Hand-over after the visit to the dry-food packer

They run eleven plants, own their machines and pay for every repair. At the end of each packing line people lift 25 kg cartons onto pallets by hand. They want a collaborative palletizing robot cell, with its own short roller conveyor to take cartons from the line. With their plants and similar customers I expect 200 cells a year.

What it handles
- Cartons 540 x 350 x 370 mm, 25 kg, six a minute, arriving lengthwise on rollers 565 mm above the floor.
- Two plastic pallets, 1200 x 1200 x 150 mm, each stacked four layers high. One is changed while the other is filled.

Where it stands
- A bay of 4 x 4 m, including both pallets and the conveyor.
- At most 600 kg without pallets. Their forklift moves it between lines, and drilling the floor is allowed.
- Single-phase 230 V on a 16 A circuit, 3.5 kW, and air at 6 bar. Flour dust and wiped-down floors: IP54.

People
- With someone near, the arm keeps to 250 mm/s and 140 N. Safety functions to PL d, category 3. Each plant fits its own scanners or gates.
- A failure of mains or air must not drop a carton.
- No cable or hose outside the arm; their last machine tore its hoses on cartons.

Repairs
- Their own fitters must reach the arm's electronics and exchange a drive with hand tools. They want few different spares, and wearing parts that they can buy from a catalogue.

Price
- They will sign at about €65,000 a cell. That leaves us about €38,000 to build it.

## Design

## The far corner of the top layer

The machine stands between the pallets, whose near edges lie 379 mm from its axis. The farthest carton centre is then √(342² + 1404²) = 1,445 mm out. Carton tops lie between 150 + 370 = 520 mm and 150 + 4 × 370 = 1,630 mm.

The wrist axis runs 340 mm above the gripping face, so it works between 860 and 1,970 mm. A shoulder at 1,382 mm is close to the middle. The upright tool axis stands 193 mm beside the base axis and 139 mm beyond the wrist, which puts the wrist √(1445² − 193²) − 139 = 1,293 mm out. With 100 mm of lift over the top layer, the links must span √(1293² + 688²) = 1,465 mm. Links of 830 and 740 mm give 1,570. Far cartons of a layer go down first.

Two load cases follow:
- **Weight at the far corner:** the carton asks 25 × 9.81 × 1.43 = 351 N m of the shoulder. Arm and gripper add an estimated 420, about 770 in all.
- **Swing:** I take 10 rad/s² as the ceiling. It pushes the carton sideways with 25 × 10 × 1.445 = 360 N. The ramp fades out before full speed, at which the carton pulls outward with 25 × 2.09² × 1.445 = 158 N.

## Choices that fix the layout

| Question | Taken | Rejected |
|---|---|---|
| What lifts | Arm on a fixed pedestal | Arm with its shoulder at 600 mm: needs 1,958 mm of links, or a lifting column, one more drive to repair. Gantry: spans 3.2 m, with posts in the forklift's way |
| Wrist | Three driven axes | Parallel rods that keep the tool level: they open and close like scissors beside people |
| Controls | Cabinet round the pedestal | Cabinet beside the cell: takes floor, while the space under the arm stays empty |
| Gears | Strain wave, 160:1 | Planetary stages with belts: several stages, and no straight bore for the lines |
| Gripper | Flat vacuum pad | Side clamp: needs a gap beside each carton in a full layer |

## Six joints from three sizes

J1 and J2 share one module, J3 has the next, and J4 to J6 share the smallest. That keeps spares few and serves the price. Motor torque at the joint is motor × 160 × 0.7.

| | J1, J2 | J3 | J4 to J6 |
|---|---|---|---|
| Weight at worst with the tool upright, estimated | 850–900 N m (J2) | 370 | 50 |
| Motor at the joint | 8 N m → 896 | 4.2 → 470 | 1.1 → 123 |
| Rated / peak used | 880 / 1400 | 420 / 780 | 120 / 220 |
| Gear, repeated peak | 1534 | 841 | 229 |
| Brake × 160 | 1600 | 800 | 224 |

A crossed roller bearing carries each output; the large one takes 3,100 N m of tilt. At J2's peak the Ø110 x 4 upper tube sees 1400 N m / 34.1 cm³ = 41 MPa. The Ø80 x 4 forearm sees 780 / 17.3 = 45 MPa at J3's peak. The plain tubes stay far under the 240 MPa or so at which 6061-T6 yields; fatigue at their countersunk screw holes is still to be calculated.

The swing's 360 N acts 525 mm below J5's axis: 189 N m of its peak 220, before the gripper's share. That sum must be finished, and the ramp lowered if it passes 220.

## Keeping the arm still

The arm stands on a 180 x 180 x 6 mm steel tube, 935 mm long; the sheet cabinet carries none of it. At 1,400 N m the tube's top turns by ML/EI = 0.0003 rad, or 0.4 mm at the far carton.

To stand free on its 375 mm half-width, the base would need 1400 / (9.81 × 0.375) = 380 kg over its middle. Base and cabinet weigh roughly 300. Ballast works against the 600 kg limit, so floor anchors along the rear hold the base and its two stop beams. Their pull isn't worked out yet.

## Holding the carton, also in a fault

The pad has 48 holes of Ø26, 25,500 mm² together. At 0.6 bar of vacuum they hold 1,530 N against 245 N of weight. The swing then needs a friction of 360 / 1,285 = 0.28, to be tested on dusty cartons. Orifices of 0.8 mm limit the leak of uncovered holes.

If drive power fails, two voltage relays cut the brake supply without any processor. The vacuum valve stays where it is without current, and a 7 l receiver feeds the ejector for an estimated 15 s. After that a non-return valve shuts the chamber.

## Lines inside, repairs from outside

Two power leads, a control cable and a 6 mm air tube run through the hollow joints. A printed carrier under each driver board grips them, so that no twist reaches a plug. J6 has a slip ring with an air passage. Each board lies under a cap with four screws, and two board types serve all six joints. Caps and hatch seal on foam strip from the roll, since the packer couldn't buy gaskets cut to drawing from a catalogue.

Gears, bearings, shaft seals, motors, brakes, encoders, valves, rollers and switchgear are bought. The safety controller is a PL d unit that reads two encoder rings a joint. No hard stop keeps J2 and J3 from driving the arm into the cabinet. So this unit always keeps it off the cabinet and out of the operator's place at the desk, which may cost some reach.

## Making 200 a year without dear tools

| Pieces | Material | Process and what it asks |
|---|---|---|
| Base walls, deck, pedestal plates | S235 | Laser-cut, welded: flat outlines |
| Pedestal tube, beams, conveyor frame | S235 | Sawn hollow section, drilled |
| Cabinet, doors | DC01, 2 mm | Laser-cut, bent: inner radius 3 mm |
| Six joint housings, elbow adapter | A356 | Sand cast, three ends milled: walls of 5 to 7 mm |
| Caps | 6061 | Milled from plate |
| Hubs; bearing plates, motor cans, fittings | 7075; 6061 | Turned, drilled in jigs |
| Rotor shafts; cable sleeves | 42CrMo4; C45 | Turned, hardened under seals, ground |
| Link tubes | 6061 | Sawn, bonded and screwed to fittings |
| Stem | C45 | Turned in one piece |
| Gripper plates; pad | 5052; foam | Laser-cut, orifices drilled; steel-rule die |
| Harness carriers | PA12 | Printed from nylon powder |

The build price decides the housings. Milling them from solid turns most of the block into chips. Die-casting tools for five cored shapes would be spread over only 200 cells a year. Sand patterns are cheap, and only the three ends and the holes are machined.

## From bench to bay

Joints are built and run in on the bench. The pedestal goes onto the base, the controls onto their backplate, and the cabinet is lowered over both. The receiver enters through a rear hatch, which later gives access to its drain. The arm grows joint by joint with the harness threaded through; caps close last. Radial screws hold each joint's hub in its neighbour, so a fitter can take a drive off with hex keys once the harness is unplugged and drawn out.

With those screws out, the arm beyond the joint would fall: at J2 an estimated 55 kg without the gripper. So the gripper comes off first, and the arm is hung from the forklift by a soft sling round each link tube. Two slings and a fork hook must come with the cell; its parts list lacks them so far. For J1 the arm comes off at J2 first; at J4 to J6 a second fitter holds the wrist, 10 kg at most.

## Check against the brief

| Target | Verdict |
|---|---|
| 25 kg, four layers, both pallets | Reach met at the far corner: 1,570 mm of links for 1,465. Reach to the cartons beside the cabinet is still to be checked with the arm kept off it. J2's motor met at the far corner, 770 of 880 N m. J3's motor met over the top layer, where the forearm is level: about 370 of 420 N m. Their gears stay open, see below |
| Six a minute | To be tested. At full speed a 120° swing takes 1 s plus its ramps, of the 10 s cycle. Missed with someone near: the carton farthest from the pick lies √(1.46² + 1.40²) = 2.02 m away, so out and back take 16 s at 250 mm/s |
| Rollers at 565 mm | Met, 565 |
| 4 x 4 m | Met, 3.31 x 3.50 m |
| 600 kg, moved by forklift | Mass met by estimate, 470 kg. The base's side walls have fork openings of 240 x 100 mm; the floor anchors and the conveyor are undone first. Balance on the forks isn't shown; it needs the centre of mass |
| 230 V, 16 A, 3.5 kW | To be tested. Supplies and conveyor give 3.42 kW before losses, and 3.24 / 0.9 + 0.18 = 3.78 kW at an assumed efficiency of 90 %. So the controller caps the drives at 2.7 kW, which brings the cell to (2.7 + 0.24) / 0.9 + 0.18 = 3.45 kW |
| 6 bar air | Not shown. The ejector is made for 6 bar; the loss in regulator, valve and arm tube must be calculated |
| IP54 | To be tested; caps, seams and doors are sealed |
| 250 mm/s, 140 N, PL d; one pallet changed while the other is filled | To be tested on the finished cell, with the plant's scanners or gates. PL d also needs a calculation for each safety function |
| No dropped carton | Missed if mains and compressor stay out longer than the shut chamber holds, since the arm can't set its carton down without mains. How long the chamber holds is to be tested |
| No outside lines on the arm | Met |
| Repairs | Met for access and for few different spares. Catalogue wearing parts missed for the gripper's foam pad and the gasket of its lid, which are cut to drawing. Exchange time to be tested |
| €38,000 | Not costed; all parts must be priced before release. Served by sand castings, untooled sheet and tube, and shared joints |

Limits, and what they still ask:
- At full stretch J2 works at or just over its rated torque, though far under its peak. No carton needs that reach, so the controller must keep a loaded arm short of it.
- J2's 770 N m at the far corner lies above its gear's rated 688, though under the 1,096 that the gear may average. J3's 370 comes close to its gear's rated 382. Gear life must be calculated from a cycle's torques and speeds; if it falls short, a larger gear is needed.
- J1 and J2 give rated torque only up to 100°/s.
- At the very ends of J4's and J5's travel the harness twists by up to an estimated 385°/m, and its cable is made for 360. A pick stays under 220, but their travel must be cut from 180° to about 168° each way.
- Full speed depends on the scanners or gates that each plant fits.

## What the arm could still drop or wear out

The model that follows has neither of these changes yet; both hold up its release:
- **Blackout:** a battery on the 48 V bus must let the arm set its carton down within the receiver's 15 s. Its size has to be worked out.
- **Gripper's wearing parts:** a catalogue foam mat and lid seal must replace those cut to drawing. The grip, and how tight the chamber then stays, have to be worked out again.

To ask the packer: may the line wait while a pallet is changed?

design.py (build123d, millimetres) builds the pieces and their assembly, and ends with product, the parts list, where each made piece names the folder of its shop programs. Part 1 of 6:

FILE: design.py
"""Collaborative palletizing cell: six-axis arm, vacuum gripper, control cabinet, base and roller conveyor."""

import math
from collections import defaultdict
from functools import cache
from types import SimpleNamespace

from build123d import *


# ---- Fasteners: pitch (coarse up to M12, fine above), clearance hole, cap head, button head (across, high), key, nut (flats, high)
PITCH = {3: 0.5, 4: 0.7, 5: 0.8, 6: 1, 8: 1.25, 10: 1.5, 12: 1.75, 18: 1, 22: 1.5}
CLEAR = {3: 3.4, 4: 4.5, 5: 5.5, 6: 6.6, 8: 9, 10: 11, 12: 13.5}
CAP_HEAD = {3: 5.5, 4: 7, 5: 8.5, 6: 10, 8: 13, 10: 16, 12: 18}
BUTTON_HEAD = {3: (5.7, 1.65), 4: (7.6, 2.2), 5: (9.5, 2.75), 6: (10.5, 3.3), 8: (14, 4.4)}
KEY = {3: 2.5, 4: 3, 5: 4, 6: 5, 8: 6, 10: 8, 12: 10}
NUT = {12: (18, 10.8), 18: (24, 4), 22: (27, 5)}
SUNK_HEAD = 2.24  # ISO 10642: head diameter over thread diameter
SUNK = 0.5  # countersunk heads lie this far under a round collar
RIVET_NUT = {6: (9, 11, 7), 8: (11, 16, 9)}  # hole, length as set, thread
CLINCH_HOLE, CLINCH_BODY = 5.4, (7.9, 2, 0.9)  # self-clinching nut M4: body, its height, shank
EDGE = 0.5  # lead-in chamfer of turned and bored edges
EDGE_BREAK = 0.3  # on the laser-cut and sawn edges that a hand meets
SLIP, REGISTER = 0.1, 0.04  # clearance of a spigot, and of whatever centres a gear
TIGHT, SNUG = 0.03, 0.02  # interference of a press fit, and of a pin or a ring that is drawn off again
BOND = 0.06  # play of a bonded seat

# ---- Arm
SHOULDER_Z = 1382
UPPER_ARM, FOREARM = 830, 740
BASE_ANGLE, UPPER_ANGLE, FORE_ANGLE = 10, 40, -60  # off the conveyor's line; above level
SEAM = 1  # gap between two links
BAND_T = 2
CAP_LIP, GASKET_SEAT, GASKET_T = 1.5, 1, 1.5  # the cap stands on its lip and squeezes the foam gasket by a third
CAP_ENGAGED, CAP_TAPPED = 1.75, 2.25  # of the cap screws, in diameters
BAND_STRETCH, BAND_GRIP = 0.02, 3  # a band is made this share under size, and this many mm at most

# Hub couplings: a spigot in a collar, keyed by a pin in a slot and held by radial countersunk screws
# band: how far its rubber band reaches behind the collar's face, and past it over the seam
SHOULDER_COUPLING = SimpleNamespace(outer=178, bore=160, depth=26, inset=14, screw=8, length=25, count=12, pin=(8, 20), band=(25, 1.2))
ELBOW_COUPLING = SimpleNamespace(outer=150, bore=132, depth=22, inset=11, screw=6, length=20, count=12, pin=(6, 16), band=(18, 4))
WRIST_COUPLING = SimpleNamespace(outer=90, bore=80, depth=12, inset=7, screw=4, length=12, count=12, pin=(4, 10), band=(12, 1.2))
COLLAR_STEP = 3  # shoulder at the bottom of a collar
# Link flanges: a pilot, a pin and axial screws, whose preload of 7 kN each is twice what J2's peak torque pulls at them
UPPER_COUPLING = SimpleNamespace(outer=146, bore=112, depth=5, circle=130, screw=6, length=20, count=12, pin=(6, 16), band=(5, 12))
FORE_COUPLING = SimpleNamespace(outer=120, bore=86, depth=5, circle=102, screw=6, length=20, count=8, pin=(6, 16), band=(5, 12))
LINK_FLANGE_T, LINK_SEAT, BRANCH_FLANGE_T, BRANCH_WALL = 13, 7, 20, 11

# Rotor line, brake, encoder and board: one set for J1 to J3, one for the wrist
# Places on the board are x and y; x points to the branch. Each line of the harness has its lane in the sleeve and its drop past the board's edge.
# Where two joints follow closely, each line makes a slack turn round the second one's motor can: it starts so high over the floor, and sinks on its way.
ARM_CORE = SimpleNamespace(
    name="Arm", journal=45, bearing_d=58, seal_d=55, shaft_bore=33, rotor_seat=49, flats=42, sleeve_d=30, sleeve_wall=2, guide_d=37, sleeve_cord=1.5,
    brake_d=80, brake_h=20, post_circle=92, lead_r=44, lead_d=4.5, ring_d=(41, 58), board_d=120, board_flats=(44, -55), lead_way=(-54, 18),
    bridge=(-4, -26.1), phase_pitch=14.5, phase_y=-48.2, lug_h=9, power_d=6, plug_h=10, brake_plug=(-40, 28), reader_plug=(-62, 2),
    terminals={"plus": (-8, 44), "minus": (10, 44), "wrist": (-33, 44)}, sockets={"sleeve": (-30, 10), "branch": (29, 2)},
    lanes={"plus": (-2.5, 4.5), "minus": (4.5, 3), "control": (-4.5, -2.5), "air": (2.5, -4.5)},
    drops={"plus": (50, 12), "minus": (48, 22), "control": (54, 0), "air": (50, -12)},
    turns={"plus": 14.5, "minus": 21, "control": 9, "air": 3.5}, sink=0, turn_end=[(84, -42)])
WRIST_CORE = SimpleNamespace(
    name="Wrist", journal=30, bearing_d=42, seal_d=37, shaft_bore=20, rotor_seat=33, flats=28, sleeve_d=18, sleeve_wall=1.5, guide_d=24, sleeve_cord=1,
    brake_d=50, brake_h=13, post_circle=60, lead_r=26.5, lead_d=2.5, ring_d=(26, 40), board_d=72, board_flats=(29, -34.3), lead_way=(-38, 14),
    bridge=(-8, -17.3), phase_pitch=11, phase_y=-29.2, lug_h=7.6, power_d=3.5, plug_h=7.3, brake_plug=(-27, 26), reader_plug=(-43, 0),
    terminals={"plus": (19, 9), "minus": (19, -2)}, sockets={"sleeve": (-25, 14), "branch": (-2, 29)},
    lanes={"plus": (1.6, 4.6), "minus": (4.6, 1.4), "control": (-3, 3.6), "air": (-1.8, -2.4)},
    drops={"plus": (35, 7.5), "minus": (35.8, 2.5), "control": (32.7, 14), "air": (34, -8.5)},
    turns={"plus": 34.5, "minus": 30.5, "control": 39, "air": 25}, sink=19, turn_end=[])
BEARING_W, GUIDE_W, SEAL_W, SPRING_W, LIP = 7, 4, 4, 1, 1.5
RETAINER_T, RETAINER_LAND, RETAINER_SCREWS, CLIP = 1.5, 7, 4, (0.8, 0.9, 0.6, 2.4)  # the retaining ring: thickness, its groove's width and depth, wall
BOARD_T, BOARD_OVAL, BOARD_POST, POST_STUD, BRAKE_EAR, LEAD_WAY_D = 1.6, 14, 5, 5, 5, 10
POST_ANGLES, LEAD_ANGLES, CAN_SCREW_ANGLES, GEAR_PIN = (60, 180, 300), (245, 260, 275), (90, 210, 330), (4, 20)
RING_H, RING_GRIP, READ_GAP, AIR_GAP, CUP_WALL, CUP_PILOT = 3, 6, 0.5, 0.5, 1, 3
# The lengths between an encoder ring and its reader add up to 0.7 either way. So each ring slides on its seat, and a gauge on the reader's posts holds it at the read gap while its bond cures.
RING_SETTING = 1  # each way
# The guide bearing's inner ring floats on an O-ring, so that the output bearing's tilt puts 20 N into it at most
GUIDE_FLOAT, GUIDE_CORD, GUIDE_GROOVE = 0.2, 1, (1.3, 0.75)  # the groove's width, and its depth under the ring
SLEEVE_PIN_D, SLEEVE_PIN_INSET = 2, 3  # locks the sleeve in its hub at any temperature; the output bearing shuts it in
LINER_T, CARRIER_T, CARRIER_H, CARRIER_ARM, CARRIER_WALL = 0.5, 2, 4.8, 10, 1.8
COMB_LAND, COMB_MOUTH, GRIP_SQUEEZE = 6, 0.7, 0.04  # a line snaps through a mouth of this share of its diameter, and the grip is this share over size
SLIP_RING_L, SLIP_RING_SPINDLE = 40, 6
OUTPUT_SCREWS, AIR_TUBE, CONTROL_D = 8, 6, 4
BOSS_CORD, SQUEEZED = 1.5, 0.8  # an O-ring's seat is this share of its cord
HEAT_BLOCK, GAP_PAD_T = (40, 8), 3  # over the arm boards' transistors


def joint_size(**sizes):
    """A joint module's sizes, with the heights that follow from them; z = 0 is the housing's output face."""
    s = SimpleNamespace(**sizes)
    s.top = s.length - s.cap_h
    if hasattr(s, "core"):
        s.flange_z = s.gear_z + s.plate_t
        s.ledge_z = s.flange_z + s.flange_t
        s.room_z = s.ledge_z + s.ledge_t
        s.o_seat = SQUEEZED * s.o_ring[1]
        s.seal_z = s.gear_z + s.o_seat
        s.front_z = s.seal_z + SEAL_W + LIP
        s.retainer_z = s.front_z + BEARING_W
        s.stack_z = s.retainer_z + 4 + s.winding * (s.gap_d < s.core.bearing_d + 12)  # a wide stator's end winding lies round the retainer
        s.stator_z = s.stack_z - s.winding
        s.rear_z = s.stack_z + s.stack + s.winding + LIP
        s.can_z = s.rear_z + BEARING_W + SPRING_W + 2
        s.shaft_z = s.can_z + s.core.brake_h
        s.reader_z = s.shaft_z + BRAKE_EAR
        s.board_z = s.reader_z + BOARD_T + BOARD_POST
        s.hub_z = -SEAM - s.coupling.depth / 2
    return s


# The gears are high-torque cup sets. Rated, highest mean and repeated peak torque: size 50: 688, 1096, 1534 N m; size 40: 382, 586, 841; size 25: 87, 140, 229.
# The output screws are of class 12.9; at 50, 36 and 14 kN each they grip 1800, 1120 and 270 N m, which is more than gear and brake can give.
# They press on their hubs with 320, 400 and 400 MPa. J1 and J2 have hardened washers for that, and two hardened pins that bear the peak torque if the screws slip.
OUTPUT_WASHER, OUTPUT_PIN, OUTPUT_PIN_R, OUTPUT_PIN_SUNK = (13, 20, 2), (8, 45), 32, 2  # ISO 7092 and ISO 8734
OUTPUT_SCREW_PITCH = 40  # degrees: their screws stand in two groups of four, which leaves 5 mm of wall beside each pin
SHOULDER = joint_size(
    name="Shoulder", barrel=182, oval=28, oval_z=(30, 56), length=224, branch_z=105, cap_h=18, cap_r=6, groove=(5, 9, 3, 8),
    wall=7, rim=(13, 14), cap_screw=(4, 20), coupling=SHOULDER_COUPLING, core=ARM_CORE,
    gear_d=170, pitch_d=127, ratio=160, ring_d=122, ring_w=22, spline_z=59, gear_z=85, boss=(80, 15), pilot=40, o_ring=(132, 2),  # size 50 gear
    plate_t=6, flange_t=5, ledge_t=18, bolt=(8, 100), bolt_z=11, bolt_circle=150, bolts=12, out_bolt=(12, 55), out_circle=60, can_screw=(4, 10),
    can_d=133, stator_d=125, gap_d=84, stack=40, winding=6)
ELBOW = joint_size(
    name="Elbow", barrel=150, oval=14, oval_z=(30, 46), length=208, branch_z=97, cap_h=18, cap_r=6, groove=(3, 7, 3, 8),
    wall=6, rim=(12, 14), cap_screw=(4, 20), coupling=ELBOW_COUPLING, core=ARM_CORE,
    gear_d=135, pitch_d=102, ratio=160, ring_d=96, ring_w=18, spline_z=48, gear_z=69, boss=(70, 15), pilot=36, o_ring=(106, 2),  # size 40 gear
    plate_t=6, flange_t=5, ledge_t=14, bolt=(6, 80), bolt_z=12, bolt_circle=120, bolts=12, out_bolt=(10, 45), out_circle=52, can_screw=(4, 10),
    can_d=106, stator_d=100, gap_d=70, stack=40, winding=6)
WRIST = joint_size(
    name="Wrist", barrel=94, oval=14, oval_z=(20, 36), length=166, branch_z=78, cap_h=12, cap_r=4, groove=(3, 5.5, 2, 6),
    wall=5, rim=(9, 11), cap_screw=(3, 14), coupling=WRIST_COUPLING, core=WRIST_CORE,
    gear_d=85, pitch_d=63.5, ratio=160, ring_d=60, ring_w=12, spline_z=32, gear_z=46, boss=(46, 8), pilot=22, o_ring=(65, 1.5),  # size 25 gear
    plate_t=5, flange_t=4, ledge_t=10, bolt=(4, 50), bolt_z=13, bolt_circle=75, bolts=12, out_bolt=(6, 25), out_circle=32, can_screw=(3, 8),
    can_d=65, stator_d=60, gap_d=43, stack=30, winding=4.5)
ADAPTER = joint_size(**{key: getattr(ELBOW, key) for key in ("barrel", "oval", "cap_h", "wall", "rim", "cap_screw")},
                     oval_z=(22, 38), length=198, branch_z=80, room_z=42, coupling=ELBOW_COUPLING)
CAP_PANEL_D, CAP_PANEL_R = 1, 5  # the sunk field beside a cap's ribs

# Castings: the module, the coupling on its branch, the branch's length, the blend between barrel and branch
BASE_HOUSING = (SHOULDER, SHOULDER_COUPLING, 126, 8)
SHOULDER_HOUSING = (SHOULDER, UPPER_COUPLING, 138, 16)
ELBOW_HOUSING = (ELBOW, UPPER_COUPLING, 100, 12)
ELBOW_ADAPTER = (ADAPTER, FORE_COUPLING, 92, 2)
WRIST_HOUSING = (WRIST, WRIST_COUPLING, 60, 3)

# Link tubes and their end fittings: coupling, tube, neck that shows
UPPER_TUBE_D, FORE_TUBE_D, TUBE_WALL = 110, 80, 4
UPPER_FITTING = (UPPER_COUPLING, UPPER_TUBE_D, 30)
FORE_FITTING = (FORE_COUPLING, FORE_TUBE_D, 23)
WRIST_FITTING = (WRIST_COUPLING, FORE_TUBE_D, 58)
# The drawn tubes' bores scatter less than the spigots' play; the epoxy fills it while a jig holds both fittings in line
SPIGOT_L, SPIGOT_WALL, SPIGOT_PLAY, TUBE_SCREW_Z, TUBE_SCREWS = 50, 6, 0.5, 20, 4
UPPER_TUBE_L = UPPER_ARM - SHOULDER_HOUSING[2] - ELBOW_HOUSING[2] - 2 * UPPER_FITTING[2]
FORE_TUBE_L = FOREARM - ELBOW_ADAPTER[2] - WRIST_HOUSING[2] - FORE_FITTING[2] - WRIST_FITTING[2]

# Tool flange to ISO 9409-1-50-4-M6, stem and gripper
FLANGE_D, FLANGE_PILOT, FLANGE_CIRCLE, FLANGE_PIN, FLANGE_H = 63, 31.5, 50, (6, 14), 41
FLANGE_STEP, AIR_BORE = (78, 30), 20
STEM_D, STEM_H, STEM_FLANGE_T, STEM_FILLET = 30, 179, 8, 4  # a swing with the carton bends it through 67 MPa, 105 in the fillets: under half of what C45 bears for ever
STEM_FOOT_D, STEM_FOOT_CIRCLE = 78, 60
STEM_PILOT_H, KEY_WAY_D = 4, 11  # the flange's screws and their driver pass through the stem's foot
TOOL_PORT = (24, 1, 20, 6)  # the tool coupling's collar and its height, the socket's length, the length of nipple and pins
TOOL_PLUG_DEPTH = 5  # under the flange's face
SEAL_HOLES = [(3, 0, AIR_TUBE), (-4.5, 0, 4)]
GRIPPER_L, GRIPPER_W, GRIPPER_R = 380, 260, 6
LID_T, PLENUM_H, SOLE_T, FOAM_T = 8, 20, 4, 8
LID_GASKET_T = 1
PLENUM_WALL, SUCTION_PITCH, SUCTION_GRID, SUCTION_D, ORIFICE_D = 14, 40, (8, 6), 26, 0.8
PLENUM_RIB_X, PLENUM_RIB, PLENUM_AISLE, SEAL_T = (-80, 0, 80), 8, 80, 5  # ribs prop the sole against the vacuum
EJECTOR, EJECTOR_X, EXHAUST_D = (70, 30, 15), 100, 10
VACUUM_SWITCH, SWITCH_X, RELEASE_X, DEVICE_EARS = (30, 20, 12), -90, -146, 7
SWITCH_WINDOW, RELEASE_VENT = 14, 8  # each device seals round its own hole in the lid

# ---- Base: x runs from the conveyor to the operator, the arm stands on x = y = 0
BASE_H, DECK_T, WALL_T = 190, 6, 5
BASE_FRONT, BASE_NECK, BASE_REAR, BASE_HALF, HEAD_HALF = 850, -620, -895, 375, 740
WALL_H = BASE_H - DECK_T
FORK_X, FORK_W, FORK_H = (-260, 210), 240, 100
RIB_X, RIB_H, RIB_T, WIRE_HOLE = (-165, 165, 560), 80, 8, 40
DECK_HOLE, DECK_LEAD_R, DECK_LEADS = (-250, 0), 12, (4, 4, 4, 4, 6, 4, 4)  # the leads that go down round the earth lead
SENSOR_D, SENSOR_Z, SENSOR_X, SENSOR_Y = 18, 120, -500, 560
SENSOR_WINDOW, SENSOR_PLATE = 28, (175, 115)  # the sensors lie behind the walls that the pallets knock on
SENSOR_SCREWS = [(-75, 45), (75, -45)]
SENSOR_HOLES = [(x, z) for x in (-75, -35, 35, 75) for z in (-45, 45)]  # the spare ones take packers for smaller pallets
CASTOR_AT, CASTOR_PITCH = (780, 250), 50  # four screws at each front corner close the threads for a transport castor
BEAM, BEAM_WALL, BEAM_Z, BEAM_FROM, BEAM_TO = 90, 4, 93, 450, 1730
BEAM_X = BASE_REAR + WALL_T + BEAM / 2
SOCKET_X = BASE_REAR + WALL_T + BEAM + 1
NUT_PLATE = (66, 280, 10)
PALLET_STOP, PALLET_STOP_WALL, PALLET_STOP_Y = (50, 30), 3, 1400  # with the stop wall it sets the pallet square
LEG_TIE, LEG_TIE_AT, LEG_TIE_SLOT = (85, 70), (270, 125), 24  # holds the conveyor to the base at any setting of its feet
BEAM_SCREWS = [(y, BEAM_Z + BEAM / 2 + dz) for y in (500, 700) for dz in (-22, 22)]
LEG_T, LEG_LAP, LEG_SCREW_Y, POST_W, POST_WALL, SHOE = 4, 130, (1630, 1665), 50, 3, (150, 70, 5)
ANCHOR_Y, ANCHOR_W, ANCHOR_H, ANCHOR_REACH, ANCHOR_T, ANCHOR_SCREW_Z, ANCHOR_D = 360, 80, 80, 80, 6, 55, 14
CURB_X, CURB_HALF, CURB_W, CURB_H, CURB_WALL, CURB_SCREW_Y = (-635, -405), 240, 40, 30, 3, 150
PALLET, PALLET_H, PALLET_X, PALLET_GAP = 1200, 150, -12, 4

# ---- Pedestal, arm plate and foot
CABINET_TOP = 1165
PEDESTAL, PEDESTAL_WALL, PLATE_T = 180, 6, 20
SOLE_PLATE, GUSSET, GUSSET_T = (320, 300), (60, 200), 8
PEDESTAL_BOLTS = [(x, y) for x in (-135, 135) for y in (-125, -50, 50, 125)]
ARM_PLATE, ARM_PLATE_T, ARM_BOLT_PITCH, ARM_PLATE_R = 184, 30, 152, 6
FOOT_H = SHOULDER_Z - SHOULDER.branch_z - SEAM - CABINET_TOP - ARM_PLATE_T
FOOT_FLANGE_T, FOOT_PILOT, FOOT_BORE, FOOT_CIRCLE, FOOT_BOLTS = 18, (90, 3), 70, 122, 8
FOOT_BLOCK = (66, 10, 18)
BASE_PIN, PLATE_PINS, FOOT_PIN = (8, 20), [(0, -76), (0, 76)], (FOOT_CIRCLE / 2, 0)
PIN_SLOT, PIN_SLOT_DEPTH = 3, 12  # one pin places the arm plate; the other stands in a slot and only clocks it
CHANNEL, ARM_BOLT_SEAT, CHANNEL_SEAL_L = (28, 18), (20, 13), 8
CHANNEL_LANES = {"plus": (-6, 5), "minus": (-6, 13), "control": (6, 5), "air": (6, 13)}  # y and z
DUCT_X, DUCT_W, DUCT_H, DUCT_T, DUCT_LIP = (-300, -93), 100, 65, 1.5, 16
DUCT_SCREWS = [(x, y * (DUCT_W / 2 + 10)) for x in (-275, -120) for y in (-1, 1)]
SOCKET_AT, SOCKET_CUT, SOCKET_SCREWS, SOCKET_H, HOOD_H = (-240, 0), (34, 54), (32, 72), 20, 36  # the arm's connector, under the duct
RECEIVER_D, RECEIVER_Z, RECEIVER_STRAP, RECEIVER_PORTS = 140, (560, 1080), (30, 4, 30), (680, 740, 800)  # inlet, outlet and switch
PORT_DEVICES = {"Non-return valve": (16, 30), "Pressure switch": (22, 45)}  # diameter and length
RECEIVER_VALVE = (16, 20)  # the drain below and the relief valve on top
RECEIVER_X, PORT_D = -PEDESTAL / 2 - RECEIVER_STRAP[1] - RECEIVER_D / 2 + 1, 13.2  # G1/4

# ---- Cabinet
SHEET = 2
CABINET_REAR, CABINET_FRONT, CABINET_HALF, CORNER = -335, 835, 180, 30
PANEL_SEAMS, PANEL_GAP, DESK_X = (-122, 108), 1, 550
SEAM_STRIP_W, HEAD_SEAL = 20, (10, 6, 1.6)  # foam round the pedestal's head: width, height, and how far the roof presses it
SILL_T, SILL_OUT, SILL_IN = 4, 22, 15
SILL_SCREWS = [(x, y * (CABINET_HALF + 12)) for x in (-290, -145, -100, 85, 130, 450, 750) for y in (-1, 1)]
PANEL_Z, EAVES = BASE_H + SILL_T, CABINET_TOP - SHEET
UNDER_DESK = DESK_X + CABINET_TOP - SHEET * math.sqrt(2)  # x + z on the desk's underside
DOORWAY_X, DOORWAY_Z, DOORWAY_SLANT, DOOR_GAP, DOOR_LIP = (225, 790), (228, 1135), 1675, 3, 20
PIVOT_IN, PIVOT_D, PIVOT_L, LUG, WASHER_T = 10, 6, 16, (24, 18, 6), 1.6
PIVOT_X = DOORWAY_X[0] + DOOR_GAP + PIVOT_IN
DOOR_SWING = 2 * math.degrees(math.atan((PIVOT_IN + DOOR_GAP) / PIVOT_IN))
LATCH_X, LATCH_Z = 738, (320, 820)
FRAME_OUT, FRAME_D = 8, 28  # the door frame reaches so far round the doorway, and so far behind the cabinet's face
DOOR_SEAL, SEAL_INSET, HINGE_INSET = (16, 2, 0.5), 18, 11  # its width, its wall, and how far it is drawn into the door
CAM_REACH, CAM_T, CAM_RAMP = 45, 3, 3
PANEL_HOLE = 22.5  # IEC 60947-5-1 mounting hole
SCREEN, SCREEN_AT, SCREEN_CUT, SCREEN_SCREWS = (170, 250), 152, (146, 226), (158, 200)
DESK_BUTTON_AT, DESK_BUTTON_PITCH = 316, 55
LAMP_X, LAMP_Y = 485, 135
CONFIRM_Y, CONFIRM_Z, ISOLATOR_Z, ISOLATOR, ISOLATOR_SCREWS = 100, 806, 695, 64, 48
VENT, VENT_Z, VENT_HOLE, VENT_SCREWS, OUTLET_Z = 150, 326, 116, 105, 1020
INLET_Y, AIR_INLET_Z, MAINS_INLET_Z = -125, 470, 390
REGULATOR_AT, REGULATOR_PORTS = (60, 400), (-10, 10)
HATCH, HATCH_Z, HATCH_LAP, HATCH_R, HATCH_ROWS = (230, 620), 820, 20, 6, 5  # the opening, through which the receiver comes out
HATCH_GASKET_T, HATCH_GAP = 3, 2
SAFETY_SOCKET_Y, SAFETY_SOCKET_Z = (-80, -40, 0), 300  # for the guard of each pallet's side, and the line's stop buttons
PENDANT, PENDANT_AT, PENDANT_GLAND_AT = (70, 150, 40), (680, 710), (600, 330)  # the brake release hangs on the far door
PENDANT_LEAD_D, PENDANT_COIL = 5, (20, 5.5, 36)  # radius, pitch and turns of its coiled lead
PENDANT_MAGNET, PENDANT_MAGNET_Y = (20, 3), (-45, 45)
DECK_EARTH, DOOR_EARTH, SHELL_EARTH_X, EARTH_STUD = (205, -20), (295, 330), 165, 14
BACK_Y, BACK_X, BACK_TOP, BACK_LIP, BACK_NOTCH = 60, 780, 860, 30, (180, 420)
BACK_DECK_X, BACK_POST_Z = (260, 480, 700), (480, 800)
# EN 60715 rails 35 x 7.5: ends, height and screws
RAIL_Z, UPPER_RAIL_Z = 560, 750
RAILS = {"DIN rail": ((225, 760), RAIL_Z, (240, 505, 748)), "Upper DIN rail": ((505, 690), UPPER_RAIL_Z, (513, 682))}
# Units screwed to the backplate: places along it, middle z, width, height, depth
UNITS = {"Drive supply": ((390,), 335, 278, 178, 64), "Controller": ((660,), 335, 200, 150, 60), "Bus contactor": ((192, 136), 560, 50, 64, 60),
         "Backup supply": ((180,), 750, 130, 100, 70), "Shunt regulator": ((340,), 750, 150, 80, 40), "Vacuum valve": ((460,), 750, 60, 80, 30),
         "Mains terminal box": ((735,), 750, 60, 70, 50)}
# Units on the rails: places along them, middle z, width, height, depth
RAIL_UNITS = {"Bus breaker": ((240,), RAIL_Z, 18, 85, 70), "Gate breaker": ((262,), RAIL_Z, 18, 85, 70), "Bus terminals": ((290,), RAIL_Z, 34, 70, 60),
              "Earth terminals": ((324,), RAIL_Z, 26, 70, 50), "Breaker": ((360,), RAIL_Z, 36, 85, 70), "Contactor": ((410, 465), RAIL_Z, 45, 77, 86),
              "Branch breaker": ((505, 744), RAIL_Z, 18, 85, 70), "Control supply": ((555,), RAIL_Z, 63, 125, 114),
              "Safety controller": ((610,), RAIL_Z, 45, 99, 114), "IO module": ((684,), RAIL_Z, 100, 100, 68),
              "Voltage monitor": ((532, 556), UPPER_RAIL_Z, 22.5, 80, 70), "Terminal strip": ((622,), UPPER_RAIL_Z, 100, 56, 45)}
STRIP_PITCH = 10.4  # a cable takes two terminals of 5.2

# ---- Conveyor
ROLLER_D, ROLLER_Z, ROLLER_PITCH, ROLLERS, LAST_ROLLER_X = 50, 540, 100, 16, -870
ROLLER_X = [LAST_ROLLER_X - ROLLER_PITCH * k for k in range(ROLLERS)]
DRIVE_X = ROLLER_X[-1]
AXLE_D, GROOVE_Y, GROOVE_D, GROOVE_W, CORD_D = 12, (150, 175), 38, 6, 5
SHAFT_FLAT, PLUG = (0.5, 12), (2, 15)  # depth and length of a shaft's flat; head and stem of a rail's end plug
SIDE_RAIL_X, SIDE_RAIL_Y, SIDE_RAIL_Z, SIDE_RAIL, SIDE_RAIL_WALL = (-2425, -820), 205, 480, (40, 80), 3
SIDE_RAIL_MID, SIDE_RAIL_OUT, SIDE_RAIL_TOP = SIDE_RAIL_Y + SIDE_RAIL[0] / 2, SIDE_RAIL_Y + SIDE_RAIL[0], SIDE_RAIL_Z + SIDE_RAIL[1]
GUIDE_X, GUIDE_H, GUIDE_T, GUIDE_FOOT, GUIDE_SCREWS = (-2425, -845), 62, 3, 32, (4, 480)
LEG_X, LEG, LEG_WALL, LEG_Z, LEG_CAP, LEG_CAP_SCREWS, LEG_FOOT_T = (-2190, -938), (80, 40), 2, 80, (130, 5), 108, 12
TIE, TIE_WALL, TIE_Z, TRAY = 40, 2, 165, (100, 32)
TRAY_EARTH = (-1060, 35)
PAD_D, PAD_H, STUD_TOP = 70, 28, 125
BELT_PITCH, BELT_TEETH, PULLEY_TEETH, BELT_SETTING = 5, 84, 26, 3  # HTD 420-5M; the motor slides this far each way to tension it
MOTOR_X, MOTOR_FRAME, MOTOR_L, MOTOR_SCREWS, MOTOR_PILOT = -2330, 90, 250, 74, 34
MOTOR_AT = (MOTOR_X, ROLLER_Z - math.sqrt((BELT_PITCH * (BELT_TEETH - PULLEY_TEETH) / 2) ** 2 - (MOTOR_X - DRIVE_X) ** 2))
MOTOR_PLATE_X, MOTOR_PLATE_Z, MOTOR_PLATE_T = (-2425, -2242), (330, 558), 5
MOTOR_PLATE_SCREWS, GUARD_POSTS, BLOCK_SCREWS = [(-2270, 500), (-2270, 540)], [(-2405, 350), (-2262, 470)], 48
PULLEY_D, PULLEY_ROOT, PULLEY_W, PULLEY_HUB, PULLEY_Y, BELT = 44, 40.2, 20.5, (30, 7.5), 267, (15, 1.7)
GUARD_X, GUARD_Z, GUARD_D, GUARD_T = (-2432, -2235), (322, 567), 51.5, 1.5
# Two eyes measure the carton's side: the first slows the conveyor to a creep, the second stops it at the carton's tail, and together they give offset and skew
EYE_X, EYE_Z, EYE_BRACKET = (-1050, -1410), 660, (40, 120, 3)
CARTON, CARTON_X, CARTON_WALL = (540, 350, 370), -1140, 4

LOW, HIGH = (Align.CENTER, Align.CENTER, Align.MIN), (Align.CENTER, Align.CENTER, Align.MAX)
X, Y, Z = Vector(1, 0, 0), Vector(0, 1, 0), Vector(0, 0, 1)


# ================================================================ Features

def frame(origin, x_dir, z_dir):
    return Plane(origin, x_dir, z_dir).location


def polar(radius, angle):
    return radius * math.cos(math.radians(angle)), radius * math.sin(math.radians(angle))


def circle_of(diameter, count, z=0, down=False):
    """Places on a bolt circle, half a pitch off the x axis; down turns them to face -z."""
    return [Pos(*polar(diameter / 2, 360 * (k + 0.5) / count), z) * Rot(180 * down, 0, 0) for k in range(count)]


def round_about(diameter, count, z):
    """Places round a cylinder, facing outward."""
    return [Rot(0, 0, 360 * (k + 0.5) / count) * Pos(diameter / 2, 0, z) * Rot(0, 90, 0) for k in range(count)]


def square_of(width, height=None):
    return [(x * width / 2, y * (height or width) / 2) for x in (-1, 1) for y in (-1, 1)]


def broken(profile, edge=EDGE):
    """A turned section of (diameter, z) corners with its square outer edges chamfered."""
    corners = [Vector(d / 2, z) for d, z in profile]
    sense = sum(a.cross(b).Z for a, b in zip(corners, corners[1:] + corners[:1]))
    out = []
    for before, corner, after in zip(corners[-1:] + corners, corners, corners[1:] + corners[:1]):
        back, on = before - corner, after - corner
        square = abs(back.normalized().dot(on.normalized())) < 0.01 and on.cross(back).Z * sense > 0
        if edge and square and corner.X > 0 and min(back.length, on.length) > 2.5 * edge:
            out += [corner + back.normalized() * edge, corner + on.normalized() * edge]
        else:
            out.append(corner)
    return [(round(2 * p.X, 4), round(p.Y, 4)) for p in out]


def turn(profile, edge=EDGE, mode=Mode.ADD):
    """Revolves a section of (diameter, z) corners about Z."""
    with BuildSketch(Plane.XZ) as section:
        Polygon(*[(d / 2, z) for d, z in broken(profile, edge)], align=None)
    revolve(section.sketch, Axis.Z, mode=mode)


def ring(bore, outer, z0, z1):
    return [(bore, z0), (outer, z0), (outer, z1), (bore, z1)]


def block(x, y, z, mode=Mode.ADD):
    """A box between two values on each axis."""
    with Locations(tuple(sum(pair) / 2 for pair in (x, y, z))):
        Box(*(abs(b - a) for a, b in (x, y, z)), mode=mode)


def drill(places, diameter, depth):
    """Holes that go down from their places."""
    with Locations(*places):
        Cylinder(diameter / 2, depth, align=HIGH, mode=Mode.SUBTRACT)


def tap(places, thread, depth):
    """Blind threads, with the tap drill two pitches deeper."""
    drill(places, thread, depth)
    drill(places, round(thread - PITCH[thread] + 0.01, 1), depth + 2 * PITCH[thread])


def countersink(places, thread, depth, sunk=SUNK):
    """Clearance holes for ISO 10642 heads that lie a little under their places."""
    mouth, hole = SUNK_HEAD * thread + 2 * sunk, CLEAR[thread]
    cutter = turned([(0, -depth), (hole, -depth), (hole, (hole - mouth) / 2), (mouth + 1, 0.5), (0, 0.5)], 0)
    with Locations(*places):
        add(cutter, mode=Mode.SUBTRACT)


def fold(plane, points, thickness, width):
    """Bent sheet: its section on the plane, through the corners of its right-hand face, with an inner radius of 1.5 thicknesses."""
    outer = [Vector(*p) for p in points]
    lefts = [Z.cross((b - a).normalized()) for a, b in zip(outer, outer[1:])]
    inner = [p + (m + n) * (thickness / (1 + m.dot(n))) for p, m, n in zip(outer, lefts[:1] + lefts, lefts + lefts[-1:])]
    with BuildSketch(plane) as section:
        Polygon(*outer, *reversed(inner), align=None)
        for k in range(1, len(outer) - 1):
            tight, wide = (inner[k], outer[k]) if lefts[k - 1].cross(lefts[k]).Z > 0 else (outer[k], inner[k])
            for corner, radius in ((tight, 1.5 * thickness), (wide, 2.5 * thickness)):
                fillet(section.vertices().sort_by_distance(corner)[0], radius)
    extrude(section.sketch, width, dir=plane.z_dir)


def pan(outline, depth):
    """A sheet on z = 0 with a lip folded up along each edge of its anticlockwise outline."""
    corners, bend = [Vector(*p) for p in outline], 2.5 * SHEET
    edges = list(zip(corners, corners[1:] + corners[:1]))
    ways = [(b - a).normalized() for a, b in edges]
    slants = [math.tan(math.radians(u.get_angle(v)) / 2) for u, v in zip(ways[-1:] + ways, ways)]
    with BuildSketch() as skin:
        Polygon(*[a + u * (bend * slant) + Z.cross(u) * bend for a, u, slant in zip(corners, ways, slants)], align=None)
    extrude(skin.sketch, SHEET)
    for (a, b), u, first, last in zip(edges, ways, slants, slants[1:] + slants[:1]):
        side, length = Plane(a, Z.cross(u), u), (b - a).length
        fold(side.offset(bend * first + 0.5), [(0, depth), (0, 0), (2 * bend, 0)], SHEET, length - bend * (first + last) - 1)
        with Locations(side):
            block((0, SHEET), (bend + 0.5, depth), (SHEET * first + 0.3, length - SHEET * last - 0.3))


def deburr(part, thickness, edge, open_holes=()):
    """Breaks a sheet's outline and windows, or a tube's ends, on both faces; an edge of 0 leaves the piece as cut.
    Round holes stay sharp for their nuts and seals, but for those with the diameters of open_holes."""
    if edge:
        tangents = part.faces().filter_by(GeomType.CYLINDER).edges().filter_by(GeomType.LINE)
        cuts = [cut for cut in part.edges() if cut not in tangents]
        outline = [cut for cut in cuts if not cut.is_closed and abs(cut.length - thickness) > 0.01]
        mouths = [cut for cut in cuts if cut.is_closed and round(2 * cut.radius, 2) in open_holes]
        chamfer(outline + mouths, edge)


def box_tube(width, height, wall, length):
    """Rolled hollow section along +z."""
    with BuildSketch() as section:
        RectangleRounded(width, height, 2 * wall)
        RectangleRounded(width - 2 * wall, height - 2 * wall, wall, mode=Mode.SUBTRACT)
    extrude(section.sketch, length)


def oval(width, stretch, z):
    """A circle on the axis, drawn out toward -x."""
    with BuildSketch(Plane.XY.offset(z)) as outline:
        with Locations((-stretch / 2, 0)):
            SlotCenterToCenter(stretch, width)
    return outline.sketch


def hexagon(flats, z0, z1, mode=Mode.ADD):
    with BuildSketch(Plane.XY.offset(z0)) as outline:
        RegularPolygon(flats / 2, 6, major_radius=False)
    extrude(outline.sketch, z1 - z0, mode=mode)


def plate(length, width, thickness, holes=(), radius=0, edge=0):
    """A flat plate about the origin, on z = 0, with holes (x, y, diameter)."""
    with BuildPart() as part:
        with BuildSketch():
            RectangleRounded(length, width, radius) if radius else Rectangle(length, width)
            for x, y, d in holes:
                with Locations((x, y)):
                    Circle(d / 2, mode=Mode.SUBTRACT)
        extrude(amount=thickness)
        deburr(part, thickness, edge)
    return part.part


def turned(profile, edge=EDGE):
    with BuildPart() as part:
        turn(profile, edge)
    return part.part


def sawn(width, height, wall, length):
    with BuildPart() as part:
        box_tube(width, height, wall, length)
    return part.part


def mirrored(shape, about):
    with BuildPart() as part:
        add(shape)
        mirror(about=about, mode=Mode.REPLACE)
    return part.part


# ================================================================ Standard parts

def shank(thread, length):
    tip = min(0.12 * thread, 0.6)
    return [(0, -length), (thread - 2 * tip, -length), (thread, tip - length)]


@cache
def cap_screw(thread, length):
    head = CAP_HEAD[thread]
    with BuildPart() as part:
        turn(shank(thread, length) + [(thread, 0), (head, 0), (head, 0.9 * thread), (0.9 * head, thread), (0, thread)], 0)
        hexagon(KEY[thread], 0.45 * thread, thread, Mode.SUBTRACT)
    return part.part


@cache
def sunk_screw(thread, length):
    head = SUNK_HEAD * thread
    with BuildPart() as part:
        turn(shank(thread, length) + [(thread, (thread - head) / 2), (head, 0), (0, 0)], 0)
        hexagon(0.625 * thread, -0.44 * thread, 0, Mode.SUBTRACT)
    return part.part


@cache
def button_screw(thread, length):
    head, high = BUTTON_HEAD[thread]
    with BuildPart() as part:
        turn(shank(thread, length) + [(thread, 0), (head, 0), (head, 0.15 * high), (0.9 * head, 0.4 * high), (0.45 * head, high), (0, high)], 0)
        hexagon(0.6 * thread, 0.4 * high, high, Mode.SUBTRACT)
    return part.part


@cache
def set_screw(thread, length):
    with BuildPart() as part:
        turn(shank(thread, length) + [(thread, 0), (0, 0)], 0)
        hexagon(thread / 2, -0.4 * thread, 0, Mode.SUBTRACT)
    return part.part


@cache
def nut(thread):
    flats, high = NUT[thread]
    with BuildPart() as part:
        hexagon(flats, 0, high)
        Hole(thread / 2)
    return part.part


@cache
def dowel(diameter, length):
    return turned(ring(0, diameter, 0, length), 0.1 * diameter)


@cache
def o_ring(bore, cord):
    with BuildPart() as part:
        Torus((bore + cord) / 2, cord / 2)
    return part.part


@cache
def standoff(thread, length, stud):
    """Hexagon spacer on z = 0, tapped at its top, with a stud below."""
    with BuildPart() as part:
        hexagon(CAP_HEAD[thread], 0, length)
        Cylinder(thread / 2, stud, align=HIGH)
        drill([(0, 0, length)], thread, standoff_depth(thread, length))
    return part.part


@cache
def clinch_nut():
    body, high, shank_l = CLINCH_BODY
    return turned([(4, -shank_l), (CLINCH_HOLE, -shank_l), (CLINCH_HOLE, 0), (body, 0), (body, high), (4, high)], 0)


@cache
def rivet_nut(thread):
    """Flush with z = 0; the collar that it throws up behind the wall is left off"""
    hole, length, threaded = RIVET_NUT[thread]
    return turned([(thread, -length), (hole, -length), (hole, 0), (CLEAR[thread], 0), (CLEAR[thread], threaded - length), (thread, threaded - length)], 0)


def standoff_depth(thread, length):
    return min(length - 1, 2.5 * thread)


# ================================================================ Joint housings

def branch_collar(s, reach):
    """The face of the collar on a housing's branch; z points out of it."""
    return frame((reach, 0, s.branch_z), Z, X)


END_COLLAR = frame((0, 0, 0), X, -Z)


def flanged(c):
    return hasattr(c, "circle")


def coupling_places(c, diameter=None):
    return round_about(diameter or c.outer, c.count, -c.inset)


def key_place(c, diameter):
    """Where a spigot's pin stands, facing outward."""
    return Pos(diameter / 2, 0, -c.pin[0]) * Rot(0, 90, 0)


def key_depth(c):
    """How deep the pin sits in the spigot; it ends under the collar's outside."""
    return c.pin[1] + SUNK - (c.outer - c.bore) / 2


def key_slot(c):
    """Width and depth of the slot that takes the pin."""
    return c.pin[0] + SLIP, 1.5 * c.pin[0] + 0.5


def collar_holes(c, at=Location()):
    """Radial countersinks and key slot of a hub coupling."""
    countersink([at * place for place in coupling_places(c)], c.screw, (c.outer - c.bore) / 2 + 1)
    wide, deep = key_slot(c)
    with Locations(at):
        block((c.bore / 2 - 1, c.outer / 2 + 1), (-wide / 2, wide / 2), (-deep, 0), Mode.SUBTRACT)


def collar(c, at=Location()):
    """Bore, lead-in and holes of a coupling."""
    drill([at], c.bore, c.depth)
    with Locations(at):
        Cone(c.bore / 2, c.bore / 2 + EDGE, EDGE, align=HIGH, mode=Mode.SUBTRACT)
    if flanged(c):
        tap([at * place for place in circle_of(c.circle, c.count)], c.screw, c.length - LINK_SEAT + 1.5 * PITCH[c.screw])
        drill([at * Pos(c.circle / 2, 0)], c.pin[0] + SLIP, c.pin[1] / 2 + 1)
    else:
        collar_holes(c, at)


def key_hole(c, at=Location()):
    drill([at * key_place(c, c.bore)], c.pin[0] - SNUG, key_depth(c) + 1)


def spigot_threads(c, at=Location()):
    engaged = c.length + SUNK - (c.outer - c.bore) / 2
    tap([at * place for place in coupling_places(c, c.bore)], c.screw, engaged + 1.5 * PITCH[c.screw])


def cap_screw_places(s, z):
    r = (s.barrel - s.rim[0]) / 2
    return [(x - s.oval * (x < 0), y, z) for x, y in (polar(r, a) for a in (45, 135, 225, 315))]


def housing_skin(s, c, reach, blend, stock=0):
    """Barrel, oval and branch as one solid; stock lengthens its three ends."""
    r, (low, high) = s.barrel / 2, s.oval_z
    with BuildPart() as part:
        with BuildSketch(Plane.XY.offset(low)):
            Circle(r)
            Rectangle(r, 2 * r, align=(Align.MIN, Align.CENTER))
        extrude(amount=math.hypot(s.oval, high - low), dir=(-s.oval, 0, high - low))
        split(bisect_by=Plane.YZ, keep=Keep.BOTTOM)
        extrude(oval(s.barrel, s.oval, high), s.top + stock - high)
        with Locations((0, 0, -stock)):
            Cylinder(r, high + stock, align=LOW)
        with Locations(branch_collar(s, reach + stock)):
            Cylinder(c.outer / 2, reach + stock, align=HIGH)
        crotch = [edge for edge in part.edges() if edge.geom_type not in (GeomType.LINE, GeomType.CIRCLE) and edge.center().X > 0]
        fillet(crotch, blend)
    return part.part


def housing_room(s, c, reach, neck):
    """What the sand core leaves hollow above the ledge; neck is the diameter below it."""
    with BuildPart() as part:
        with Locations(branch_collar(s, reach)):
            Cylinder(c.bore / 2 - COLLAR_STEP, reach, align=HIGH)
        if flanged(c):
            with BuildPart() as throat:
                with Locations(branch_collar(s, reach - BRANCH_FLANGE_T)):
                    Cylinder(c.outer / 2 - BRANCH_WALL, reach - BRANCH_FLANGE_T, align=HIGH)
                fillet(throat.edges().sort_by(Axis.X)[-1], 3)
        if s is not ADAPTER:
            Cylinder(s.barrel / 2, s.room_z, align=LOW, mode=Mode.SUBTRACT)
        with BuildPart() as chamber:
            extrude(oval(s.barrel - 2 * s.wall, s.oval, s.room_z), s.top - s.rim[1] - s.room_z)
            fillet(chamber.edges().filter_by(Plane.XY), 3)
        extrude(oval(s.barrel - 2 * s.rim[0], s.oval, s.top), -s.rim[1] - 1)
        Cylinder(neck / 2, s.room_z + 1, align=LOW)
    return part.part


def housing_neck(s):
    return s.coupling.bore - 2 * COLLAR_STEP if s is ADAPTER else s.can_d + 1


def gear_pin_out(s):
    """How far the pin that clocks the motor and the gear stands out of each side of the motor's flange."""
    return (GEAR_PIN[1] - s.plate_t - s.flange_t) / 2


def housing(s, c, reach, blend):
    skin, room = housing_skin(s, c, reach, blend), housing_room(s, c, reach, housing_neck(s))
    with BuildPart() as part:
        add(skin)
        add(room, mode=Mode.SUBTRACT)
        if s is ADAPTER:
            collar(s.coupling, END_COLLAR)
        else:
            turn([(0, 0), (s.gear_d + 2 * EDGE, 0), (s.gear_d, EDGE), (s.gear_d, s.ledge_z), (0, s.ledge_z)], 0, Mode.SUBTRACT)
            drill(circle_of(s.bolt_circle, s.bolts, s.ledge_z, down=True), s.bolt[0], s.ledge_t + 3)
            drill([Pos(s.bolt_circle / 2, 0, s.ledge_z) * Rot(180, 0, 0)], GEAR_PIN[0] + 0.2, gear_pin_out(s) + 1)
        collar(c, branch_collar(s, reach))
        tap(cap_screw_places(s, s.top), s.cap_screw[0], CAP_TAPPED * s.cap_screw[0])
    return part.part


def cap_roof(s):
    return 2 * s.groove[2] + 0.5


def cap_seat(s):
    """Height of the screw heads' seat."""
    return s.cap_screw[1] - CAP_ENGAGED * s.cap_screw[0]


def groove_places(s):
    return [s.groove[1] * k for k in range(s.groove[3])]


def cap_panel(s, shrink=0):
    """The outline of the sunk field, drawn in all round."""
    with BuildSketch() as outline:
        add(oval(s.barrel - 2 * (s.rim[0] + 1 + shrink), s.oval, 0))
        split(bisect_by=Plane.YZ.offset(-s.groove[1] - shrink), keep=Keep.BOTTOM)
        if not shrink:
            fillet(outline.vertices().group_by(Axis.X)[-1], CAP_PANEL_R)
    return outline.sketch


def cap(s):
    width, _, depth, _ = s.groove
    with BuildPart() as part:
        extrude(oval(s.barrel, s.oval, 0), s.cap_h)
        fillet(part.edges().group_by(Axis.Z)[-1], s.cap_r)
        extrude(oval(s.barrel - 2 * s.rim[0], s.oval, 0), s.cap_h - cap_roof(s), mode=Mode.SUBTRACT)
        extrude(oval(s.barrel - 2 * CAP_LIP, s.oval, 0), GASKET_SEAT, mode=Mode.SUBTRACT)
        with Locations(*[(x, 0, s.cap_h) for x in groove_places(s)]):
            Box(width, s.barrel, depth, align=HIGH, mode=Mode.SUBTRACT)
        extrude(Pos(0, 0, s.cap_h) * cap_panel(s), CAP_PANEL_D, dir=-Z, mode=Mode.SUBTRACT)
        drill(cap_screw_places(s, s.cap_h), CAP_HEAD[s.cap_screw[0]] + 0.5, s.cap_h - cap_seat(s))
        drill(cap_screw_places(s, s.cap_h), CLEAR[s.cap_screw[0]], s.cap_h)
    return part.part


def cap_strip(s):
    """Width of the foam strip under a cap."""
    return min(10, s.rim[0] - 2)


def cap_gasket(s):
    """Foam strip from the roll, laid round the housing's rim; its butt joint is left off"""
    outer = s.barrel - 2 * CAP_LIP - 0.4
    with BuildPart() as part:
        extrude(oval(outer, s.oval, 0), GASKET_T)
        extrude(oval(outer - 2 * cap_strip(s), s.oval, 0), GASKET_T, mode=Mode.SUBTRACT)
        drill(cap_screw_places(s, GASKET_T), CLEAR[s.cap_screw[0]], GASKET_T)
    return part.part


def band(c):
    """On a link's flange it grips both sides of the seam; on a hub's collar it grips the collar, and its lip wipes the next link."""
    grip, lip, outer, (behind_it, past) = c.outer - min(c.outer * BAND_STRETCH, BAND_GRIP), c.outer - 0.4, c.outer + 2 * BAND_T, c.band
    return turned([(grip, -behind_it), (outer, -behind_it), (outer, past), *([(grip, past)] if flanged(c) else [(lip, past), (lip, 0), (grip, 0)])])


# ================================================================ Inside a joint

def hub_pilot_z(s):
    return s.ring_w - CUP_PILOT - 0.5


def hub_profile(s):
    c, core, pilot = s.coupling, s.core, s.pilot - REGISTER
    rim, recess, low = c.bore - SLIP, s.out_circle + 2 * s.out_bolt[0] + 8, -SEAM - c.depth
    seat, lip = core.sleeve_d, sleeve_bore(core)
    return [(recess, low), (rim, low), (rim, -SEAM), (s.ring_d - 2, -SEAM), (s.ring_d - 2, 0), (pilot, 0), (pilot, hub_pilot_z(s)),
            (seat, hub_pilot_z(s)), (seat, s.hub_z + LIP), (lip, s.hub_z + LIP), (lip, s.hub_z), (recess, s.hub_z)]


def sleeve_bore(core):
    return core.sleeve_d - 2 * core.sleeve_wall


def sleeve_pin(s):
    return SLEEVE_PIN_D, math.ceil((s.pilot - sleeve_bore(s.core)) / 2) - 1


def sleeve_pin_place(s, diameter):
    return Pos(diameter / 2, 0, hub_pilot_z(s) - SLEEVE_PIN_INSET) * Rot(0, 90, 0)

def sleeve_pin_hole(s):
    drill([sleeve_pin_place(s, s.pilot)], SLEEVE_PIN_D - SNUG, s.pilot / 2)


def output_screw_places(s, z=0, down=False):
    pitch, half = OUTPUT_SCREW_PITCH if s is SHOULDER else 360 / OUTPUT_SCREWS, OUTPUT_SCREWS // 2
    return [Pos(*polar(s.out_circle / 2, side + pitch * (k - (half - 1) / 2)), z) * Rot(180 * down, 0, 0) for side in (0, 180) for k in range(half)]


def output_pin_places(z):
    return [Pos(0, side * OUTPUT_PIN_R, z) for side in (-1, 1)]


def output_pin_holes(s, play):
    if s is SHOULDER:
        top = s.ring_w + s.boss[1]
        drill(output_pin_places(top), OUTPUT_PIN[0] + play, top - s.hub_z)


def hub(s):
    with BuildPart() as part:
        turn(hub_profile(s))
        drill(output_screw_places(s), CLEAR[s.out_bolt[0]], -s.hub_z)
        spigot_threads(s.coupling, Pos(0, 0, -SEAM))
        key_hole(s.coupling, Pos(0, 0, -SEAM))
        sleeve_pin_hole(s)
        output_pin_holes(s, -SNUG)
    return part.part


def sleeve_end(s):
    return s.reader_z - READ_GAP + RING_SETTING


def sleeve_seats(s):
    """Diameter and span of the sleeve's steps: in the hub, under its seal, in the guide bearing and the encoder's ring."""
    d, ends = s.core.sleeve_d, (s.hub_z + LIP, hub_pilot_z(s), s.shaft_z - GUIDE_W - 2 * RING_SETTING, sleeve_end(s))
    return list(zip((d + TIGHT, d, d - GUIDE_FLOAT - BOND), ends, ends[1:]))


def sleeve_profile(s):
    outside, bore = [(d, z) for d, z0, z1 in sleeve_seats(s) for z in (z0, z1)], sleeve_bore(s.core)
    return [(bore, outside[0][1]), *outside, (bore, outside[-1][1])]


def guide_o_ring(core):
    return core.sleeve_d - 2 * GUIDE_GROOVE[1], GUIDE_CORD


def guide_groove(s):
    """Root diameter and span."""
    middle, half = s.shaft_z - GUIDE_W / 2, GUIDE_GROOVE[0] / 2
    return guide_o_ring(s.core)[0], middle - half, middle + half


def cable_sleeve(s):
    root, low, high = guide_groove(s)
    with BuildPart() as part:
        turn(sleeve_profile(s), 0.3)
        turn(ring(root, s.core.sleeve_d, low, high), 0, Mode.SUBTRACT)
        sleeve_pin_hole(s)
    return part.part


def sleeve_liner(s):
    """Keeps the lines off the steel and off the hub's edge; its flared end lies between the sleeve and the harness grip."""
    outer, flare, top = sleeve_bore(s.core) - SLIP, s.core.sleeve_d - 1, sleeve_end(s)
    bore = outer - 2 * LINER_T
    return turned([(bore, s.hub_z), (outer, s.hub_z), (outer, top), (flare, top), (flare, top + LINER_T), (bore, top + LINER_T)], 0)


def raceway(s, diameter):
    """The V in which the crossed rollers run."""
    mid, half = (s.ring_w + 2 + SEAL_W) / 2, s.ring_w / 6
    return [(diameter, mid - half), (diameter + half, mid), (diameter, mid + half)]


def boss_o_ring(s):
    return s.boss[0] - 5, BOSS_CORD


def o_ring_outside(s):
    return s.o_ring[0] + 2 * s.o_ring[1]


def output_inner_ring(s):
    with BuildPart() as part:
        turn([(s.pilot, 0), (s.ring_d, 0), *raceway(s, s.ring_d), (s.ring_d, s.ring_w), (s.pilot, s.ring_w)])
        drill(output_screw_places(s, s.ring_w), CLEAR[s.out_bolt[0]], s.ring_w)
        output_pin_holes(s, SLIP)
        turn(ring(boss_o_ring(s)[0], s.boss[0] - 1, s.ring_w - SQUEEZED * BOSS_CORD, s.ring_w), 0, Mode.SUBTRACT)
    return part.part


def output_seal_d(s):
    return s.ring_d + round(s.ring_d / 10)


def output_outer_ring(s):
    bore, cup, seal = s.ring_d + 0.2, s.o_ring[0], output_seal_d(s)
    with BuildPart() as part:
        turn([(seal, 2), (s.gear_d - REGISTER, 2), (s.gear_d - REGISTER, s.spline_z), (cup, s.spline_z), (cup, s.ring_w), (bore, s.ring_w),
              *raceway(s, bore)[::-1], (bore, 2 + SEAL_W), (seal, 2 + SEAL_W)])
        drill([(0, 0, s.spline_z)], o_ring_outside(s), s.o_seat)
        drill(circle_of(s.bolt_circle, s.bolts, down=True), CAP_HEAD[s.bolt[0]] + 0.6, s.bolt_z)
        drill(circle_of(s.bolt_circle, s.bolts, down=True), CLEAR[s.bolt[0]], s.spline_z)
    return part.part


def lip_seal(shaft, outer):
    heel = shaft + (outer - shaft) / 3
    return turned([(heel, 0), (outer - 1, 0), (outer, 0.5), (outer, SEAL_W - 0.5), (outer - 1, SEAL_W), (heel, SEAL_W), (shaft, 2.5), (shaft, 1.5)], 0)


def circular_spline(s):
    with BuildPart() as part:
        turn(ring(s.pitch_d + 0.2, s.gear_d - REGISTER, s.spline_z, s.gear_z))
        drill(circle_of(s.bolt_circle, s.bolts, s.gear_z), CLEAR[s.bolt[0]], s.gear_z)
        drill([(s.bolt_circle / 2, 0, s.gear_z)], GEAR_PIN[0] + 0.2, gear_pin_out(s) + 1)
    return part.part


def flexspline(s):
    core, (boss, high), floor, inside, low = s.core, s.boss, s.ring_w + LIP, s.pitch_d - 2 * CUP_WALL, s.ring_w - CUP_PILOT
    bore, seat = core.sleeve_d + 0.4, core.sleeve_d + 2 * SQUEEZED * core.sleeve_cord
    with BuildPart() as part:
        turn([(bore, low), (s.pilot - REGISTER, low), (s.pilot - REGISTER, s.ring_w), (boss, s.ring_w), (boss, floor), (s.pitch_d, floor),
              (s.pitch_d, s.gear_z - 0.5), (inside, s.gear_z - 0.5), (inside, floor + CUP_WALL), (boss, floor + CUP_WALL), (boss, s.ring_w + high), (bore, s.ring_w + high)], 0)
        turn(ring(0, seat, low, low + core.sleeve_cord), 0, Mode.SUBTRACT)
        drill(output_screw_places(s, s.ring_w + high), s.out_bolt[0], high)
        output_pin_holes(s, SLIP)
    return part.part


def wave_generator(s):
    outer, bore, low, high = s.pitch_d - 2 * CUP_WALL - 0.2, s.core.journal - 2, s.spline_z + 1, s.gear_z - 1
    return turned([(bore, low), (outer, low), (outer, high), (0.72 * outer, high), (0.72 * outer, high - 3), (bore + 10, high - 3), (bore + 10, high), (bore, high)])


def retainer_places(core, z):
    return circle_of(core.bearing_d + RETAINER_LAND, RETAINER_SCREWS, z)


def can_screw_places(s, z):
    return [Pos(*polar(s.bolt_circle / 2, angle), z) for angle in CAN_SCREW_ANGLES]


def bearing_plate_profile(s):
    core, pilot, recess = s.core, s.stator_d - REGISTER, o_ring_outside(s)
    lip, boss = core.bearing_d - 7, core.bearing_d + 2 * RETAINER_LAND
    return [(recess, s.gear_z), (s.gear_d - REGISTER, s.gear_z), (s.gear_d - REGISTER, s.flange_z), (pilot, s.flange_z), (pilot, s.flange_z + 2.5),
            (boss, s.flange_z + 2.5), (boss, s.retainer_z), (core.bearing_d, s.retainer_z), (core.bearing_d, s.front_z), (lip, s.front_z),
            (lip, s.front_z - LIP), (core.seal_d, s.front_z - LIP), (core.seal_d, s.seal_z), (recess, s.seal_z)]


def bearing_plate(s):
    with BuildPart() as part:
        turn(bearing_plate_profile(s))
        drill(circle_of(s.bolt_circle, s.bolts, s.flange_z), CLEAR[s.bolt[0]], s.plate_t)
        drill(can_screw_places(s, s.flange_z), s.can_screw[0], s.plate_t)
        drill([(s.bolt_circle / 2, 0, s.flange_z)], GEAR_PIN[0] - SNUG, s.plate_t)
        tap(retainer_places(s.core, s.retainer_z), 3, 5.5)
    return part.part
